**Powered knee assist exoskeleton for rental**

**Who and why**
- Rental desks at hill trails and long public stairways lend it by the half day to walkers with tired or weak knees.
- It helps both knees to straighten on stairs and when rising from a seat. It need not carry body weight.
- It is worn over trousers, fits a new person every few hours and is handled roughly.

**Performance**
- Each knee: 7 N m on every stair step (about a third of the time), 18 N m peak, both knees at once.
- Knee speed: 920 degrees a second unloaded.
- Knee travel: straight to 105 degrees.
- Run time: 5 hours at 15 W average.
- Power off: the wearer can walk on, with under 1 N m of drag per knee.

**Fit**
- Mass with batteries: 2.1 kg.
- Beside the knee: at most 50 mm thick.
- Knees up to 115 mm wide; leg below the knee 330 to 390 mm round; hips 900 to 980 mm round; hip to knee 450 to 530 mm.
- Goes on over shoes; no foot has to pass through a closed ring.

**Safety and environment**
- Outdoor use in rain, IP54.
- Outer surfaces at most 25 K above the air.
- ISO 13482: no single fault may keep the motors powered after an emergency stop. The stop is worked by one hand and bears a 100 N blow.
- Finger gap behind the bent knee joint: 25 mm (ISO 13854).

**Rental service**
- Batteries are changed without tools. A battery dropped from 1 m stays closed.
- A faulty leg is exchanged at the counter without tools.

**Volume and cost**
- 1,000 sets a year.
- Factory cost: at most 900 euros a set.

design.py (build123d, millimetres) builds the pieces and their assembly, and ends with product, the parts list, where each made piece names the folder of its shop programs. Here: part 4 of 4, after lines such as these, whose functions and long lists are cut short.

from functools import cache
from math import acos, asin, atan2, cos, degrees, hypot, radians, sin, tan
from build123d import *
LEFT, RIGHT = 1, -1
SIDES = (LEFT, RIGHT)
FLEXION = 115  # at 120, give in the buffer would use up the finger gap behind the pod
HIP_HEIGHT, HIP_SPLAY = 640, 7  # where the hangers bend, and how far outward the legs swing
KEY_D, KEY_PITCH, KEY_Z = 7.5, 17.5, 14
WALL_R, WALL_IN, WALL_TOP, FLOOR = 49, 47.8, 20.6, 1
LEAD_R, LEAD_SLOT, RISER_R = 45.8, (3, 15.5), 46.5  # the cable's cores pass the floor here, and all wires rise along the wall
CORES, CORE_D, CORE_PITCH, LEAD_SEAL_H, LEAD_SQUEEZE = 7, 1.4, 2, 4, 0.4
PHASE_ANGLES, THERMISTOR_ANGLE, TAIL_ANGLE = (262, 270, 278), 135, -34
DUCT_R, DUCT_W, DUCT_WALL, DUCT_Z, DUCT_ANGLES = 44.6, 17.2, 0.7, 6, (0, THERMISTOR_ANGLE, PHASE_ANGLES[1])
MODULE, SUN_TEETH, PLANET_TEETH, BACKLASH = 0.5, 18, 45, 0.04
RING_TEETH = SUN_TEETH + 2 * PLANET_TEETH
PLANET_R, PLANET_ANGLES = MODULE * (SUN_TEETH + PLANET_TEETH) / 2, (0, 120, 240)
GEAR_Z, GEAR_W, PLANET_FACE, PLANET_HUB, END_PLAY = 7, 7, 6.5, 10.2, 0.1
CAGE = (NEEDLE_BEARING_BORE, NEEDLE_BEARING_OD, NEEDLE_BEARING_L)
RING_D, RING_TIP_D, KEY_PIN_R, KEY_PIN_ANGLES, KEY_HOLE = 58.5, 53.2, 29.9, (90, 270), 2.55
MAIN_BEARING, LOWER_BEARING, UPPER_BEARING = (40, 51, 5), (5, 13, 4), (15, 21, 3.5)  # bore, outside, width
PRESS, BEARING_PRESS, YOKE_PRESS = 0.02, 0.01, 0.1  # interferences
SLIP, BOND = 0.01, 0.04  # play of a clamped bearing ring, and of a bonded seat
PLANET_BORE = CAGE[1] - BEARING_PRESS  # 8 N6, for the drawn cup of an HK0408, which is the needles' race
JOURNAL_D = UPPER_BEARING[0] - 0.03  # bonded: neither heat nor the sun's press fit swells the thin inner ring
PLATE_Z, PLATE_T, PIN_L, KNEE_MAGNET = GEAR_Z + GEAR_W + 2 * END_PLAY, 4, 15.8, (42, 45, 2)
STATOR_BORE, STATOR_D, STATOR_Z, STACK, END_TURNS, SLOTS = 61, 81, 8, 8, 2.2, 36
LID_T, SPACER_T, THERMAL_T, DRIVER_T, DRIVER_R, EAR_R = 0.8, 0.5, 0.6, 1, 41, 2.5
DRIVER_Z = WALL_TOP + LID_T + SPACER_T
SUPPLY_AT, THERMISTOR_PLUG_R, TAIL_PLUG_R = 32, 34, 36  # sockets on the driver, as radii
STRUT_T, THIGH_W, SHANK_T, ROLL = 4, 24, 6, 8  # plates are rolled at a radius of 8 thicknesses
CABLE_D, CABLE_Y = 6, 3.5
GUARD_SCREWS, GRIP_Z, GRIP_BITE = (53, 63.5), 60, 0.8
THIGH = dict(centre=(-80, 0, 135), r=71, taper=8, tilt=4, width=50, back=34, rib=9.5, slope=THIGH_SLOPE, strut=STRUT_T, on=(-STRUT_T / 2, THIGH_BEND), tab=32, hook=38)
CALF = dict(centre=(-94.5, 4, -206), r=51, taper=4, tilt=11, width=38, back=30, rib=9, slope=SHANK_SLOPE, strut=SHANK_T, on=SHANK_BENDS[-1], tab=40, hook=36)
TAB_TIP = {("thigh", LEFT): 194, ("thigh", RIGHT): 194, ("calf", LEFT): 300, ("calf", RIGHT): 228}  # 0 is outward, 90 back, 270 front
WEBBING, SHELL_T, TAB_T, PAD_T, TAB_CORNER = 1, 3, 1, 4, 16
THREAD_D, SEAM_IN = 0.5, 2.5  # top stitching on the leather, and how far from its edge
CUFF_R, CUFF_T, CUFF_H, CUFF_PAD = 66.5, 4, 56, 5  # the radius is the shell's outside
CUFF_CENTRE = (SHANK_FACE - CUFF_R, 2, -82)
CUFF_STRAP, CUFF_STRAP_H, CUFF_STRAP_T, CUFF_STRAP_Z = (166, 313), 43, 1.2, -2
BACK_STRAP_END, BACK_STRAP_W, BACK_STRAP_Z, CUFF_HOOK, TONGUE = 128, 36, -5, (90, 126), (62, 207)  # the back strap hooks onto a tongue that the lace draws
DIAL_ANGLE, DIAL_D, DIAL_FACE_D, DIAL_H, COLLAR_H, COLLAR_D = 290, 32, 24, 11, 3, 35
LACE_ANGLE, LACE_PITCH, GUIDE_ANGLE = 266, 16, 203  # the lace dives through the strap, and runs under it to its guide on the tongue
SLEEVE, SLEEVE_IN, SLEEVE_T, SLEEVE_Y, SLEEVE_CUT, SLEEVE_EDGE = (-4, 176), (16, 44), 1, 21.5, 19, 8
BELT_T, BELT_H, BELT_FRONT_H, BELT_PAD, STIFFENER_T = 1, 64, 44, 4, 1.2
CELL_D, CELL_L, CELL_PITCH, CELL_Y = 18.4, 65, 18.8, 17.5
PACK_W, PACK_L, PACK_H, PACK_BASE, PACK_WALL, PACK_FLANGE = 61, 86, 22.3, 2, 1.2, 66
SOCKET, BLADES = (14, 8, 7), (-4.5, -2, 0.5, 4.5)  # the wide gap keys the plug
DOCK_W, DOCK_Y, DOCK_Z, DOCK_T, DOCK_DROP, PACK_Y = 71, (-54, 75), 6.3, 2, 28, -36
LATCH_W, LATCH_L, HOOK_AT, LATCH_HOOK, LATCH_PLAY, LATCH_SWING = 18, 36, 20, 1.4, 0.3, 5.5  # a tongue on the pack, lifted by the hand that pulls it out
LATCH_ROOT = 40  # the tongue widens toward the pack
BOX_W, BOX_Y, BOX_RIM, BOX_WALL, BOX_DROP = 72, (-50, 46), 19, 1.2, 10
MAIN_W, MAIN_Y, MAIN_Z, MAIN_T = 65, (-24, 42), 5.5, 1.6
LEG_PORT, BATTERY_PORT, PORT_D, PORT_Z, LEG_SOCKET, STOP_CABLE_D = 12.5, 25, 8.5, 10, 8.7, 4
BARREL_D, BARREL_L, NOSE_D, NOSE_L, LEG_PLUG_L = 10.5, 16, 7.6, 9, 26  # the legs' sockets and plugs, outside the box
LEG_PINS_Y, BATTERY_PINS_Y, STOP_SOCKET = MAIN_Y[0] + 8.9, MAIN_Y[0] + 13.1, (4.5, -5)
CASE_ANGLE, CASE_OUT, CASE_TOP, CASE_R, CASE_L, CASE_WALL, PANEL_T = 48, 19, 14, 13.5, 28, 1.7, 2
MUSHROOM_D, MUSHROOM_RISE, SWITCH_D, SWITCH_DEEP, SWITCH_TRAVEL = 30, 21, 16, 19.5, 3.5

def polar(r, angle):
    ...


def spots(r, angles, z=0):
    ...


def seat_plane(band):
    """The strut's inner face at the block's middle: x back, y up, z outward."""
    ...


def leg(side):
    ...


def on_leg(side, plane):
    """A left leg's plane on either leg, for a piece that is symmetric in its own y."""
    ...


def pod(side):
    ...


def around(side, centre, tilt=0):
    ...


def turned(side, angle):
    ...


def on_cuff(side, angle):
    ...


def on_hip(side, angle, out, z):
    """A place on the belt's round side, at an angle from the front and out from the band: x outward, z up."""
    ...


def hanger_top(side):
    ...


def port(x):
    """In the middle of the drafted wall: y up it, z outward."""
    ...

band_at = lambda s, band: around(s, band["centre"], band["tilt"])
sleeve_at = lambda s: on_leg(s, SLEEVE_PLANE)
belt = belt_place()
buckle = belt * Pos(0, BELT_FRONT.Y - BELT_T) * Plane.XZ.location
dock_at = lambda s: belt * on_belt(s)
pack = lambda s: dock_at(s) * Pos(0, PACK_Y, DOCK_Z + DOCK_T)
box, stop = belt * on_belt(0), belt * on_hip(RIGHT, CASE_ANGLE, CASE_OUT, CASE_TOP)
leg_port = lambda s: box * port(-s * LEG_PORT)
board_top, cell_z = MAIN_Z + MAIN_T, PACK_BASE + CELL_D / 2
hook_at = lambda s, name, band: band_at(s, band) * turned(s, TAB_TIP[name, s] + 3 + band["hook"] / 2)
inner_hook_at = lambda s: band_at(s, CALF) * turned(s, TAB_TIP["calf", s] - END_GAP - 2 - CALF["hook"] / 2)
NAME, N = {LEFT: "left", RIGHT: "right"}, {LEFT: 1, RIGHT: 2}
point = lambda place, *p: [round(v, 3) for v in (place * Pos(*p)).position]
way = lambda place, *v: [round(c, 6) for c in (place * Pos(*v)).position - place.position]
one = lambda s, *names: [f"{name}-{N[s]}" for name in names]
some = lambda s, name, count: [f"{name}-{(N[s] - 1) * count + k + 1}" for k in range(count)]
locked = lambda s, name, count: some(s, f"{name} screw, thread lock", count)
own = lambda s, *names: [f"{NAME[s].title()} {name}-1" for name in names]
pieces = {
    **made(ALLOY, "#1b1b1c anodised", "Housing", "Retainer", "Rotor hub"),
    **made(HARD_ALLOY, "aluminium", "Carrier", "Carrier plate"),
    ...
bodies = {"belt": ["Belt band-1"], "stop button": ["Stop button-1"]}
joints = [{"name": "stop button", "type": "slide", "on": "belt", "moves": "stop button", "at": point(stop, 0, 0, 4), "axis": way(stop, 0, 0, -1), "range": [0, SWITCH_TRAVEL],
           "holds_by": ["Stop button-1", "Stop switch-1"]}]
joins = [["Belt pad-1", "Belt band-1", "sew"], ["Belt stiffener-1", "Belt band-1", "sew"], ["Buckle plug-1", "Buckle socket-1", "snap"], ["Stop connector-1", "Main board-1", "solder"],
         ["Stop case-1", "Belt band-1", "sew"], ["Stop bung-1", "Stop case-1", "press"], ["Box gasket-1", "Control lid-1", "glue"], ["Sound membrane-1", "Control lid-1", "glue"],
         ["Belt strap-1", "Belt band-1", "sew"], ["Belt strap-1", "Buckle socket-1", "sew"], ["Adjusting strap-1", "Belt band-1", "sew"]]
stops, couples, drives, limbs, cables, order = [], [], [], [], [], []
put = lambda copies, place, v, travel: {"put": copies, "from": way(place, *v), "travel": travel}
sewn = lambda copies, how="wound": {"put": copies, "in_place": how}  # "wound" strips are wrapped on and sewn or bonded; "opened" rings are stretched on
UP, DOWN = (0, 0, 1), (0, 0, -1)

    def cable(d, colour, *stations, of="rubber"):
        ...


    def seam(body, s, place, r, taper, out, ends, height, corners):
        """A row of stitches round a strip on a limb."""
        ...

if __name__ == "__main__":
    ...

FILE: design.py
    # Rails: two 10.8 V 3.5 Ah packs in series give 21.6 V through the dock leads to the main board (30 A fuse, and a shunt that the module reads). With cells, boards and contacts
    # they have 0.18 ohms, so the 389 W of a rise on both knees draw 22 A at 17.6 V, and 24 A at a fifth of the charge. There the buzzer warns; below it the module holds the draw to 25 A
    # and each pack above 8.1 V, and so fades the torque before a protection board opens.
    # Two pairs of transistors in series switch the drive rail. Each has one of the emergency stop's contacts and one output of the module in its gate circuit, and either breaks it in about 1 ms.
    # The module reads the rail, tries each pair alone at power-up, and after a stop beeps and waits for the power key. A comparator switches a brake resistor on at 27 V,
    # and the drivers then brake in their windings.
    # Each leg has a 15 A fuse and takes 37 W at 7 N m and 195 W, up to 12.5 A, at 18 N m, both at 150 degrees a second. Its cable has two cores of 0.5 mm2 each for rail and ground, CAN, and the
    # power key's line, which wakes the main board's 3.3 V (0.4 A); switched off, the packs give 60 microamperes at the most.
    # The power key shines green when armed, amber when derated and red when nearly flat; plus and minus blink the level. Their four lights hang on the driver by the key strip's tail.
    # Each driver makes 12 V (gates, 0.1 A) and 3.3 V (logic, 0.15 A). Its bridge feeds the motor by three phase leads of 0.75 mm2 (7 A, 17 A peak). The rotor's encoder,
    # the knee's Hall sensor, which says which of the rotor's 2.3 turns it is, and the inertial sensor sit on it; the winding thermistor and the key strip's tail plug into it.
    # 7 N m is the torque of a stair's steps, a third of the time; the thermistor takes it back at 60 C. The last 5 degrees before each stop get no torque. There is no holding brake or fan.
    for s in SIDES:
        n, P = NAME[s], pod(s)
        thigh, shank, battery, knee = f"{n} thigh", f"{n} shank", f"{n} battery", f"{n} knee"
        planets, cups, cages, pins = (some(s, name, 3) for name in ("Planet gear", "Needle cup", "Needle cage", "Planet pin"))
        inserts, shell_screws, spacers, dowels = some(s, "Shell insert", 6), locked(s, "Shell", 3) + locked(s, "Calf", 3), some(s, "Board spacer", 3), some(s, "Output dowel", 2)
        ducts, calf_hooks, (cuff_front, cuff_back) = some(s, "Wire duct", 3), some(s, "Calf hook pad", 2), own(s, "cuff shell", "back strap")
        (thigh_bar, shank_bar), (thigh_shell, calf_shell), hang = own(s, "thigh strut", "shank strut"), own(s, "thigh shell", "calf shell"), one(s, "Hanger")[0]
        bodies[thigh] = [*one(s, "Housing", "Pod cover", "Keypad", "Key strip", "Cover seal", "Ring gear", "Output bearing outer ring", "Retainer", "Lead seal", "Stator", "Windings",
                              "Thermistor", "Motor lid", "Thermal pad", "Driver board", "Supply connector", "Strut cover", "Thigh hook pad", "Thigh pad", "Sleeve", "Retainer dowel", "Output seal", "Stop buffer",
                              "Hanger", "Hanger tail", "Ladder lock", "Keeper"), *some(s, "Key pin", 2), *locked(s, "Retainer", 8), *spacers, *locked(s, "Board", 3), *locked(s, "Strut", 4),
                         *ducts, *some(s, "Strut cover screw", 2), *some(s, "Crescent screw", 2), *own(s, "crescent", "thigh strut", "thigh shell", "thigh strap", "thigh tab"), *inserts[:3], *shell_screws[:3]]
        bodies[shank] = [*one(s, "Carrier", "Carrier plate", "Output bearing inner ring", "Sun bearing outer ring", "Rotor bearing outer ring", "Output flange", "Knee magnet", "Hub cap", "Cap screw",
                              "Calf pad", "Cuff hook pad", "Cuff tongue", "Shin pad", "Cuff pad", "Cuff strap", "Dial collar", "Lace guide"), cuff_front, cuff_back, *calf_hooks, *pins, *locked(s, "Carrier", 3),
                         *dowels, *locked(s, "Output", 6), *locked(s, "Cuff", 3), *own(s, "shank strut", "calf shell", "calf strap", "calf tab"), *inserts[3:], *shell_screws[3:]]
        bodies[f"{n} rotor"] = one(s, "Sun gear", "Rotor hub", "Rotor", "Encoder magnet", "Sun bearing inner ring", "Rotor bearing inner ring")
        bodies[f"{n} dial"] = one(s, "Dial cap", "Dial grip")
        cell, links, tabs = some(s, "Cell", 3), some(s, "Cell link", 2), some(s, "Cell tab", 2)
        bodies[battery] = [*one(s, "Battery base", "Battery cover", "Battery socket", "Protection board"), *cell, *links, *tabs]

        axis, dial, hip = way(P, 0, 0, s), on_cuff(s, DIAL_ANGLE), hanger_top(s)
        joints += [
            {"name": f"{n} hanger", "type": "hinge", "on": "belt", "moves": thigh, "at": point(Pos(), hip.X, hip.Y, HIP_HEIGHT), "axis": way(belt * Rot(0, 0, s * HIP_SPLAY), -1, 0, 0),
             "range": [-20, 100], "flexes": hang, "holds_by": "load"},  # the webbing bends every way with the hip
            {"name": knee, "type": "hinge", "on": thigh, "moves": shank, "at": point(P, 0, 0, 0), "axis": axis, "range": [0, FLEXION]},
            {"name": f"{n} rotor", "type": "hinge", "on": shank, "moves": f"{n} rotor", "at": point(P, 0, 0, GEAR_Z), "axis": axis},
            # The dial winds the lace and draws the tongue through 70; with the back strap's hooks the cuff closes at 300 to 430 round the leg. It keeps its size here
            {"name": f"{n} dial", "type": "hinge", "on": shank, "moves": f"{n} dial", "at": point(dial, 0, 0, COLLAR_H), "axis": way(dial, *DOWN), "holds_by": one(s, "Dial cap", "Dial collar")},
            {"name": battery, "type": "slide", "on": "belt", "moves": battery, "at": point(pack(s), 0, PACK_L / 2, 1), "axis": [0, 0, 1], "range": [0, 90], "comes_out": True,
             "after": {f"{n} latch": LATCH_SWING}, "holds_by": one(s, "Battery base", "Dock")},
        ]
        limbs.append({"name": f"{n} latch", "of": one(s, "Battery base")[0], "box": [[-LATCH_ROOT / 2 - 3, PACK_L + 0.1, -LATCH_HOOK - 0.5], [LATCH_ROOT / 2 + 3, PACK_L + LATCH_L + 0.5, PACK_BASE + 0.5]],
                      "at": point(pack(s), 0, PACK_L, PACK_BASE / 2), "axis": way(pack(s), 1, 0, 0), "range": [0, LATCH_SWING]})
        stops += [{"joint": knee, "at": at, "between": [shank_bar, *one(s, "Stop buffer")]} for at in (0, FLEXION)]
        for k, angle in enumerate(PLANET_ANGLES):
            name = f"{n} planet {k + 1}"
            bodies[name] = [planets[k], cups[k], cages[k]]
            joints.append({"name": name, "type": "hinge", "on": shank, "moves": name, "at": point(P, *polar(PLANET_R, angle), GEAR_Z + GEAR_W / 2), "axis": axis})
            couples.append({"follows": name, "drive": knee, "ratio": -RING_TEETH / PLANET_TEETH, "between": [planets[k], *one(s, "Ring gear")]})
        couples.append({"follows": f"{n} rotor", "drive": f"{n} planet 1", "ratio": -PLANET_TEETH / SUN_TEETH, "between": [*one(s, "Sun gear"), planets[0]]})
        drives.append({"joint": knee, "by": one(s, "Stator", "Rotor"), "rated": 7, "peak": 18, "speed": 920, "brake": False})

        # The thermal pad sticks by its own tack, and the pack is welded by ultrasound on a ridge that is not drawn
        joins += [[*one(s, a, b), how] for a, b, how in (
            ("Ring gear", "Housing", "glue"), ("Lead seal", "Housing", "press"), ("Keypad", "Pod cover", "press"), ("Stator", "Housing", "glue"), ("Thermistor", "Windings", "glue"),
            ("Key strip", "Housing", "glue"), ("Pod cover", "Housing", "snap"), ("Thermal pad", "Motor lid", "glue"), ("Supply connector", "Driver board", "solder"),
            ("Retainer dowel", "Housing", "press"), ("Output seal", "Retainer", "press"), ("Stop buffer", "Retainer", "press"), ("Sun bearing outer ring", "Carrier", "glue"),
            ("Rotor bearing outer ring", "Carrier plate", "glue"), ("Sun bearing inner ring", "Sun gear", "press"), ("Rotor bearing inner ring", "Rotor hub", "glue"), ("Sun gear", "Rotor hub", "press"),
            ("Rotor", "Rotor hub", "press"), ("Encoder magnet", "Rotor hub", "glue"), ("Knee magnet", "Carrier plate", "glue"), ("Cuff pad", "Cuff tongue", "sew"),
            ("Dial collar", "Cuff strap", "sew"), ("Lace guide", "Cuff tongue", "sew"), ("Hanger tail", "Sleeve", "sew"), ("Hanger tail", "Ladder lock", "sew"), ("Keeper", "Hanger", "sew"),
            ("Leg plug", "Leg socket", "press"),
            ("Battery cover", "Battery base", "weld"), ("Battery socket", "Battery base", "glue"), ("Protection board", "Battery base", "glue"), ("Plug seal", "Dock plug", "glue"))]
        joins += [[c, *one(s, into), how] for into, how, copies in (
            ("Housing", "glue", some(s, "Key pin", 2) + ducts), ("Carrier", "press", pins), ("Output flange", "press", dowels), ("Motor lid", "glue", spacers)) for c in copies]
        joins += [[cup, gear_name, "press"] for cup, gear_name in zip(cups, planets)]
        joins += [[*one(s, name), cuff_front, "glue"] for name in ("Cuff strap", "Shin pad")] + [[cuff_back, cuff_front, "tie"], [*one(s, "Cuff hook pad"), cuff_back, "sew"]]
        # The tongue hangs on the lace and hooks onto the hook pad. It has no lasting join: the cuff opens there
        joins += [[c, shell_name, "press"] for shell_name, three in ((thigh_shell, inserts[:3]), (calf_shell, inserts[3:])) for c in three]  # they are pressed in hot
        joins += [[c, *one(s, "Battery base"), "glue"] for c in cell]
        joins += [[a, b, "weld"] for a, b in ((links[0], cell[0]), (links[0], cell[1]), (links[1], cell[1]), (links[1], cell[2]), (tabs[0], cell[2]), (tabs[1], cell[0]))]
        joins += [[*one(s, name), "Main board-1", "solder"] for name in ("Leg connector", "Battery connector")]
        joins += [[hang, "Belt band-1", "sew"]]  # below, it is only threaded through its lock, which nips it
        joins += [[*one(s, "Sleeve"), thigh_bar, "glue"]]  # self-adhesive hook-and-loop tape, which parts to reach the screws
        for limb, hooks, how in (("thigh", one(s, "Thigh hook pad"), "sew"), ("calf", calf_hooks, "tie")):
            web, end, back = own(s, f"{limb} strap", f"{limb} tab", f"{limb} shell")
            joins += [[web, back, how], *[[c, web, "sew"] for c in (end, *hooks)], [*one(s, f"{limb.title()} pad"), back, "glue"]]

        # the socket's pigtail in the control box; then the leg cable: plug, loop at the hip, sleeve, grip in the strut cover
        L, S, inside = (lambda x, y, z: (s * x, y, z)), sleeve_at(s), -STRUT_T - (CABLE_D - GRIP_BITE) / 2
        loop = [(thigh, leg(s), L(*p), L(*v)) for p, v in (((90, 70, 306), (-1, 0.25, 0.45)), ((153, 42, 281), (0, 1, -0.3)), ((85, 6, 296), (1, 0, 0.2)))]
        cable(CABLE_D, "black", ("belt", box, (-s * (LEG_PORT - 1), MAIN_Y[0] - 10, PORT_Z), (0, -1, 0)), ("belt", leg_port(s), (0, 0, -BOX_WALL / 2 - 1.5), UP))
        cable(CABLE_D, "black", ("belt", leg_port(s), (0, 0, BARREL_L + LEG_PLUG_L), UP), ("belt", leg_port(s), (0, 0, BARREL_L + LEG_PLUG_L + 8), UP),
              ("belt", box, (-s * 70, BOX_Y[0] - 100, 0), (-s, -0.3, -0.3)), (*loop[0][:3], L(1, -0.25, -0.45)), (*loop[1][:3], L(0, -1, 0.3)), (*loop[2][:3], L(-1, 0, -0.2)),
              (thigh, S, (7, s * (CABLE_Y + 1 - SLEEVE_Y), SLEEVE[1] + 4), DOWN), (thigh, S, (3.6, s * (CABLE_Y + 0.3 - SLEEVE_Y), SLEEVE[0] + 3), DOWN),
              (thigh, leg(s), L(inside, CABLE_Y, GRIP_Z + 2), DOWN), (thigh, leg(s), L(inside, CABLE_Y, GRIP_Z - 3), DOWN))
        socket_z = DRIVER_Z + DRIVER_T + 1
        for k, colour in enumerate(("red", "red", "green", "yellow", "white", "black", "black")):  # its cores go on through the lead seal and up their duct
            y = CORE_PITCH * (k - (CORES - 1) / 2)
            cable(CORE_D, colour, (thigh, P, (GRIP_Z - 3, y * 0.3 - s * CABLE_Y, inside), (-1, 0, 0)), (thigh, P, (LEAD_R, y, -0.5), UP), (thigh, P, (LEAD_R, y, LEAD_SEAL_H), UP),
                  (thigh, P, (LEAD_R + 0.3, y, DUCT_Z + 1), UP), (thigh, P, (LEAD_R + 0.3, y, socket_z - 4.4), UP), (thigh, P, (LEAD_R - 4.1, y, socket_z), (-1, 0, 0)), (thigh, P, (SUPPLY_AT + 3, y, socket_z), (-1, 0, 0)))
        for angle, colour in zip(PHASE_ANGLES, ("red", "yellow", "blue")):
            Q = P * Rot(0, 0, angle)
            cable(1.8, colour, (thigh, Q, (33.5, 0, STATOR_Z - END_TURNS - 0.9), (1, 0, -0.6)), (thigh, Q, (RISER_R - 5.5, 0, FLOOR + 1.1), (1, 0, 0)), (thigh, Q, (RISER_R, 0, FLOOR + 6.6), UP), (thigh, Q, (RISER_R, 0, DRIVER_Z), UP))
        Q = P * Rot(0, 0, THERMISTOR_ANGLE)
        cable(1, "white", (thigh, P * Rot(0, 0, THERMISTOR_ANGLE - 5), (37.5, 0, 5.2), (1, 0, -0.4)), (thigh, Q, (RISER_R - 3.5, 0, 3.5), (1, 0, 0)), (thigh, Q, (RISER_R, 0, 7), UP), (thigh, Q, (RISER_R, 0, socket_z - 4), UP),
              (thigh, Q, (RISER_R - 4.4, 0, socket_z + 0.4), (-1, 0, 0)), (thigh, Q, (THERMISTOR_PLUG_R + 2, 0, socket_z + 0.4), (-1, 0, 0)))
        Q = P * Rot(0, 0, TAIL_ANGLE)
        cable(0.3, "orange", (thigh, Q, (WALL_R + 0.3, 0, KEY_Z + 5), UP), (thigh, Q, (WALL_R + 0.3, 0, WALL_TOP + LID_T), UP), (thigh, Q, (WALL_R - 1.8, 0, socket_z - 0.4), (-1, 0, 0)),
              (thigh, Q, (TAIL_PLUG_R + 2, 0, socket_z - 0.4), (-1, 0, 0)))
        for z in (-LACE_PITCH / 2, LACE_PITCH / 2):  # the lace
            run = [(DIAL_ANGLE - 9.5, CUFF_STRAP_T + 1.6), (LACE_ANGLE + 5, CUFF_STRAP_T + 0.7), *[(a, -WEBBING / 2) for a in (LACE_ANGLE - 5, 240, 220, GUIDE_ANGLE + 2)]]
            cable(0.8, "dark grey", *[(shank, around(s, CUFF_CENTRE) * turned(s, a), (CUFF_R + out, 0, CUFF_STRAP_Z + z), (0, -s, 0)) for a, out in run])
        patch = COLLAR_D / 2 + 0.5 + SEAM_IN  # the stitches round the dial
        reach = degrees(patch / (CUFF_R + CUFF_STRAP_T))
        for ends, height, corner in ((CUFF_STRAP, CUFF_STRAP_H, 2), ((DIAL_ANGLE - reach, DIAL_ANGLE + reach), 2 * patch, COLLAR_D / 2 - 0.5)):
            seam(shank, s, around(s, CUFF_CENTRE) * Pos(0, 0, CUFF_STRAP_Z), CUFF_R, 0, CUFF_STRAP_T, ends, height, (corner, corner))
        for y in (-1, 1):  # and those down the sleeve's edges
            cable(THREAD_D, "#3a3a3a", *[(thigh, S, (SEAM_IN, y * (SLEEVE_IN[1] / 2 + SLEEVE_T + THREAD_D / 2), z), UP) for z in (SLEEVE_CUT + SEAM_IN, SLEEVE[1] - SEAM_IN)], of="fabric")
        for body, name, band in ((thigh, "thigh", THIGH), (shank, "calf", CALF)):
            tip = TAB_TIP[name, s]
            seam(body, s, band_at(s, band), band["r"], band["taper"], 2 * WEBBING + SHELL_T + TAB_T, (tip, tip + band["tab"]), band["width"] + 1, (TAB_CORNER - SEAM_IN, 2))
        cable(CABLE_D, "black", ("belt", pack(s), (0, -14, 5), (0, -1, 0)), ("belt", pack(s), (0, -26, 5), (0, -1, 0)), ("belt", box, (-s * 54, BOX_Y[0] - 56, 6), (s, 0, 0.3)),
              ("belt", box, (-s * BATTERY_PORT, BOX_Y[0] - 13, PORT_Z), (0, 1, 0)), ("belt", box, (-s * BATTERY_PORT, MAIN_Y[0] - 8, PORT_Z), (0, 1, 0)))
        B, top = pack(s), CELL_Y + CELL_L
        on_link, on_tab = (battery, B, (-CELL_PITCH / 2, top + 0.7, cell_z + 2.5), UP), (battery, B, (CELL_PITCH - 3.5, top + 0.9, cell_z + 3.5), (-1, 0, 0.9))
        for x, d, colour, soldered in ((-CELL_PITCH / 2, 1.2, "yellow", on_link), (CELL_PITCH / 2, 2.2, "red", on_tab)):  # from the cells' upper strips, between two cells, to the protection board
            cable(d, colour, soldered, (battery, B, (x, top - 4.5, 19.8), (0, -1, 0)), (battery, B, (x, 14, 17.2), (0, -1, 0)))
        for x, d, colour in ((-CELL_PITCH, 2.2, "black"), (CELL_PITCH / 2, 1.2, "blue")):
            cable(d, colour, (battery, B, (x, CELL_Y - 0.2, cell_z), (0, -1, 0)), (battery, B, (x, 14, cell_z), (0, -1, 0)))
        for x, colour in ((-4.5, "black"), (4.5, "red")):
            cable(2.2, colour, (battery, B, (x, 11, 6), (0, -1, 0)), (battery, B, (x, SOCKET[1], 6), (0, -1, 0)))

        thigh_seat, calf_seat = on_leg(s, seat_plane(THIGH)), on_leg(s, seat_plane(CALF))
        order += [
            *[{"group": f"{n} planet {k + 1}", "steps": [{"put": [planets[k]]}, put([cups[k], cages[k]], P, UP, 12)]} for k in range(3)],
            {"group": f"{n} carrier", "steps": [
                {"put": one(s, "Carrier")}, put(pins, P, UP, 20), *[put([f"@{n} planet {k + 1}"], P, UP, 15) for k in range(3)], put(one(s, "Carrier plate"), P, UP, 10), put(locked(s, "Carrier", 3), P, UP, 12),
                put(one(s, "Knee magnet"), P, UP, 6)]},
            {"group": f"{n} rotor", "steps": [
                {"put": one(s, "Rotor hub")}, put(one(s, "Sun gear"), P, DOWN, 10), put(one(s, "Encoder magnet"), P, UP, 6), put(one(s, "Rotor"), P, DOWN, 10),
                put(one(s, "Rotor bearing outer ring", "Rotor bearing inner ring"), P, DOWN, 20)]},  # both its rings slide into glue
            {"group": f"{n} retainer", "steps": [{"put": one(s, "Retainer")}, put(one(s, "Output seal"), P, UP, 6)]},
            {"group": f"{n} cuff", "steps": [  # it is sewn on the table
                {"put": [cuff_front]}, sewn([cuff_back], "threaded"), put(one(s, "Cuff hook pad"), on_cuff(s, sum(CUFF_HOOK) / 2), DOWN, 10), sewn(one(s, "Cuff strap")),
                put(one(s, "Dial collar", "Dial cap", "Dial grip"), dial, UP, 15)]},
            {"group": f"{n} tongue", "steps": [{"put": one(s, "Cuff tongue")}, sewn(one(s, "Cuff pad")), put(one(s, "Lace guide"), on_cuff(s, GUIDE_ANGLE), UP, 10)]},
            {"group": f"{n} stator", "steps": [{"put": one(s, "Stator", "Windings")}, put(one(s, "Thermistor"), P, DOWN, 5)]},
            {"group": f"{n} cover", "steps": [{"put": one(s, "Pod cover")}, {"put": one(s, "Keypad"), "path": [way(P, -8, 0, 0), way(P, 0, 0, -25)]}]},
            {"group": f"{n} lid", "steps": [{"put": one(s, "Motor lid")}, put(spacers + one(s, "Thermal pad"), P, UP, 8)]},
            {"group": f"{n} driver", "steps": [{"put": one(s, "Driver board")}, put(one(s, "Supply connector"), P, UP, 8)]},
            {"group": f"{n} flange", "steps": [{"put": one(s, "Output flange")}, put(dowels, P, UP, 15)]},
            *[{"group": f"{n} {name} shell", "steps": [{"put": [back]}, put(three, seat, UP, 12)]} for name, back, three, seat in (("thigh", thigh_shell, inserts[:3], thigh_seat), ("calf", calf_shell, inserts[3:], calf_seat))],
            {"group": f"{n} leg", "steps": [
                {"put": one(s, "Housing")}, put(one(s, "Retainer dowel"), P, DOWN, 10), put(one(s, "Ring gear"), P, UP, 20), put(some(s, "Key pin", 2), P, UP, 22),
                put(one(s, "Output bearing outer ring", "Output bearing inner ring"), P, DOWN, 10), put([f"@{n} retainer"], P, DOWN, 12),
                put(locked(s, "Retainer", 8), P, DOWN, 10), put(one(s, "Stop buffer"), P, DOWN, 10), put([f"@{n} carrier"], P, UP, 35), put([f"@{n} stator"], P, UP, 25),
                put(one(s, "Lead seal"), P, DOWN, 10),  # it comes on the leg cable's crimped cores, which get their plug's housing inside
                put(ducts, P, UP, 20), put([f"@{n} rotor"], P, UP, 25),  # a jig guides the rotor past the stator, and backs it for the next bearing, which is pressed by its inner ring
                put(one(s, "Sun bearing outer ring", "Sun bearing inner ring"), P, DOWN, 15), put([f"@{n} flange"], P, DOWN, 15),
                put([f"@{n} lid"], P, UP, 8), put([f"@{n} driver"], P, UP, 8), put(locked(s, "Board", 3), P, UP, 10),
                put(one(s, "Key strip"), P, (1, 0, 0), 15), sewn(one(s, "Cover seal"), "opened"), put([f"@{n} cover"], P, UP, 30),
                put([thigh_bar], P, DOWN, 15), put(locked(s, "Strut", 4), P, DOWN, 20), put(own(s, "crescent"), P, DOWN, 15), put(some(s, "Crescent screw", 2), P, DOWN, 15),
                put(one(s, "Strut cover"), P, DOWN, 15), put(some(s, "Strut cover screw", 2), P, DOWN, 15), put([shank_bar], P, DOWN, 15), put(locked(s, "Output", 6), P, DOWN, 20),
                put(one(s, "Hub cap"), P, DOWN, 15), put(one(s, "Cap screw"), P, DOWN, 15),
                put([f"@{n} thigh shell"], thigh_seat, DOWN, 20), put(shell_screws[:3], thigh_seat, UP, 15), put([f"@{n} calf shell"], calf_seat, DOWN, 20), put(shell_screws[3:], calf_seat, UP, 15),
                put([f"@{n} cuff"], P, DOWN, 20), put(locked(s, "Cuff", 3), P, DOWN, 15), sewn(one(s, "Shin pad")), put([f"@{n} tongue"], leg(s), UP, 45),
                sewn(one(s, "Thigh pad", "Calf pad")), sewn(own(s, "thigh strap", "calf strap"), "threaded"), sewn(own(s, "thigh tab", "calf tab")),
                # tabs and hook pads are sewn to their straps on the table, before these are threaded
                *[put([c], at * Rot(0, band["taper"], 0), UP, 55) for c, at, band in zip(one(s, "Thigh hook pad") + calf_hooks, (hook_at(s, "thigh", THIGH), hook_at(s, "calf", CALF), inner_hook_at(s)), (THIGH, CALF, CALF))],
                sewn(one(s, "Sleeve")), put(one(s, "Ladder lock"), S, (1, 0, 0), 15), sewn(one(s, "Hanger tail"), "threaded")]},
            {"group": battery, "steps": [
                {"put": one(s, "Battery base")}, put(cell, B, UP, 25), put(links[:1] + tabs[:1], B, (0, 1, 0), 10), put(links[1:] + tabs[1:], B, UP, 20),
                put(one(s, "Protection board", "Battery socket"), B, UP, 25), put(one(s, "Battery cover"), B, UP, 25)]},
        ]

    # the emergency stop's lead is bound into the belt's lower edge
    edge, along = -BELT_H / 2 - STOP_CABLE_D / 2, (0, -1, 0)
    cable(STOP_CABLE_D, "black", ("belt", stop, (0, 0, -SWITCH_DEEP), DOWN), ("belt", stop, (0, 0, -CASE_L - 4), DOWN),
          *[("belt", belt * on_hip(RIGHT, angle, -2, edge), (0, 0, 0), along) for angle in range(75, 151, 25)], ("belt", dock_at(RIGHT), (0, DOCK_DROP + edge, -5), (-1, 0, 0)),
          ("belt", box, (40, BOX_DROP + edge - 4, -6), (-1, -0.5, 0)), ("belt", box, (4, BOX_Y[0] - 16, -16), (-0.3, -1, 0)), ("belt", box, (0, BOX_Y[0] - 12, PORT_Z), (0, 1, 0)),
          ("belt", box, (0, BOX_Y[0] + 4, PORT_Z), (0, 1, 0)), ("belt", box, (0, MAIN_Y[0] - 5, 17.8), (0, 1, 0)), ("belt", box, (STOP_SOCKET[0], STOP_SOCKET[1] - 9, 17.8), (0, 1, 0)),
          ("belt", box, (*STOP_SOCKET, 14.5), (0, 1, -0.8)))

    order += [
        {"group": "main board", "steps": [{"put": ["Main board-1"]}, put(["Stop connector-1", *[c for s in SIDES for c in one(s, "Leg connector", "Battery connector")]], box, UP, 15)]},
        {"group": "lid", "steps": [{"put": ["Control lid-1"]}, put(["Box gasket-1", "Sound membrane-1"], box, DOWN, 16)]},
        {"group": "stop", "steps": [{"put": ["Stop case-1"]}, put(["Stop switch-1", "Stop button-1"], stop, UP, 45), put(["Stop switch ring-1"], stop, DOWN, 30), put(["Stop bung-1"], stop, DOWN, 10)]},
        {"put": ["Belt band-1"]}, put(["Belt stiffener-1"], box, UP, 60),
        *[step for s in SIDES for step in (put(one(s, "Dock"), dock_at(s), UP, 20), put(some(s, "Dock screw", 4), dock_at(s), DOWN, 12), put(one(s, "Dock plug"), dock_at(s), UP, 15),
                                           put(some(s, "Plug screw", 2), dock_at(s), UP, 15), put(one(s, "Plug seal"), belt, UP, 12))],
        put(["Control base-1"], box, UP, 15), put(["@stop"], stop, (1, 0, 0), 20), put(["@main board"], box, UP, 20),  # all five leads are plugged into the board before it is lowered
        put(["Stop grommet-1", "Grommet-1", "Grommet-2", "Leg socket-1", "Leg socket-2"], box * port(0), (0, 1, 0), 18), put(["@lid"], box, UP, 20),
        put([f"Box screw-{k}" for k in range(1, 7)], box, DOWN, 22), sewn(["Belt pad-1"]), put(["Buckle socket-1", "Buckle plug-1"], buckle, UP, 20), sewn(["Belt strap-1", "Adjusting strap-1"], "threaded"),
        *[step for s in SIDES for step in (put([f"@{NAME[s]} leg"], leg(s), (s, 0, 0), 60), sewn(one(s, "Hanger"), "threaded"), sewn(one(s, "Keeper"), "opened"),
                                           put(one(s, "Leg plug"), leg_port(s), UP, 15), put([f"@{NAME[s]} battery"], belt, UP, 110))],
    ]

    pin_holes = lambda d, z: [{"at": p, "d": d, "position": 0.02} for p in spots(PLANET_R, PLANET_ANGLES, z)]
    bearing_seat = lambda d, z, size: {"at": [0, 0, z], "d": d, "size": size}
    product = {
        "name": "Powered knee assist exoskeleton",
        "yearly": 1000,
        "pieces": pieces,
        "bodies": bodies,
        "joins": joins,
        "joints": joints,
        "limbs": limbs,
        "stops": stops,
        "couples": couples,
        "drives": drives,
        "cables": cables,
        "tolerances": {
            "Carrier": {"features": [*pin_holes(CAGE[0] - PRESS, GEAR_Z - 2), bearing_seat(MAIN_BEARING[0] - SLIP, 2.5, "js6"), bearing_seat(LOWER_BEARING[1] + BOND / 2, 3, "JS7")]},
            "Carrier plate": {"features": [*pin_holes(CAGE[0] + PRESS, PLATE_Z + 2), bearing_seat(UPPER_BEARING[1] + BOND / 2, PLATE_Z + 2, "JS7")]},
            "Housing": {"features": [bearing_seat(MAIN_BEARING[1] + SLIP, 3, "JS6"), bearing_seat(RING_D, GEAR_Z + 3, "H7")]},
            "Planet gear": {"features": [bearing_seat(PLANET_BORE, GEAR_W / 2, [-0.006, 0.003])]},  # 8 N6
            "Sun gear": {"features": [bearing_seat(LOWER_BEARING[0] + BEARING_PRESS / 2, 3, "js5")]},
            "Rotor hub": {"features": [bearing_seat(JOURNAL_D, PLATE_Z + 2, "js7")]},
        },
        "order": order,
        "show": [
            {"move": {"left hanger": 60, "left knee": 85}, "seconds": 1},
            {"move": {"left hanger": 0, "left knee": 0, "right hanger": -5, "right knee": 25}, "seconds": 1},
            {"move": {"right hanger": 60, "right knee": 85}, "seconds": 1},
            {"move": {"right hanger": 0, "right knee": 0}, "seconds": 1},
            {"move": {"left hanger": 85, "right hanger": 85, "left knee": 110, "right knee": 110}, "seconds": 1.2},
            {"move": {"left hanger": 0, "right hanger": 0, "left knee": 0, "right knee": 0}, "seconds": 1.2},
        ],
        "stands": False,  # it hangs from the wearer's hips
        "spec": {"grams": 2100, "volts": 21.6, "watts": 15, "run_hours": 5, "use": "worn, outdoor",
                 "loads": [{"joint": f"{NAME[s]} knee", "newton_metres": 18} for s in SIDES]},
    }
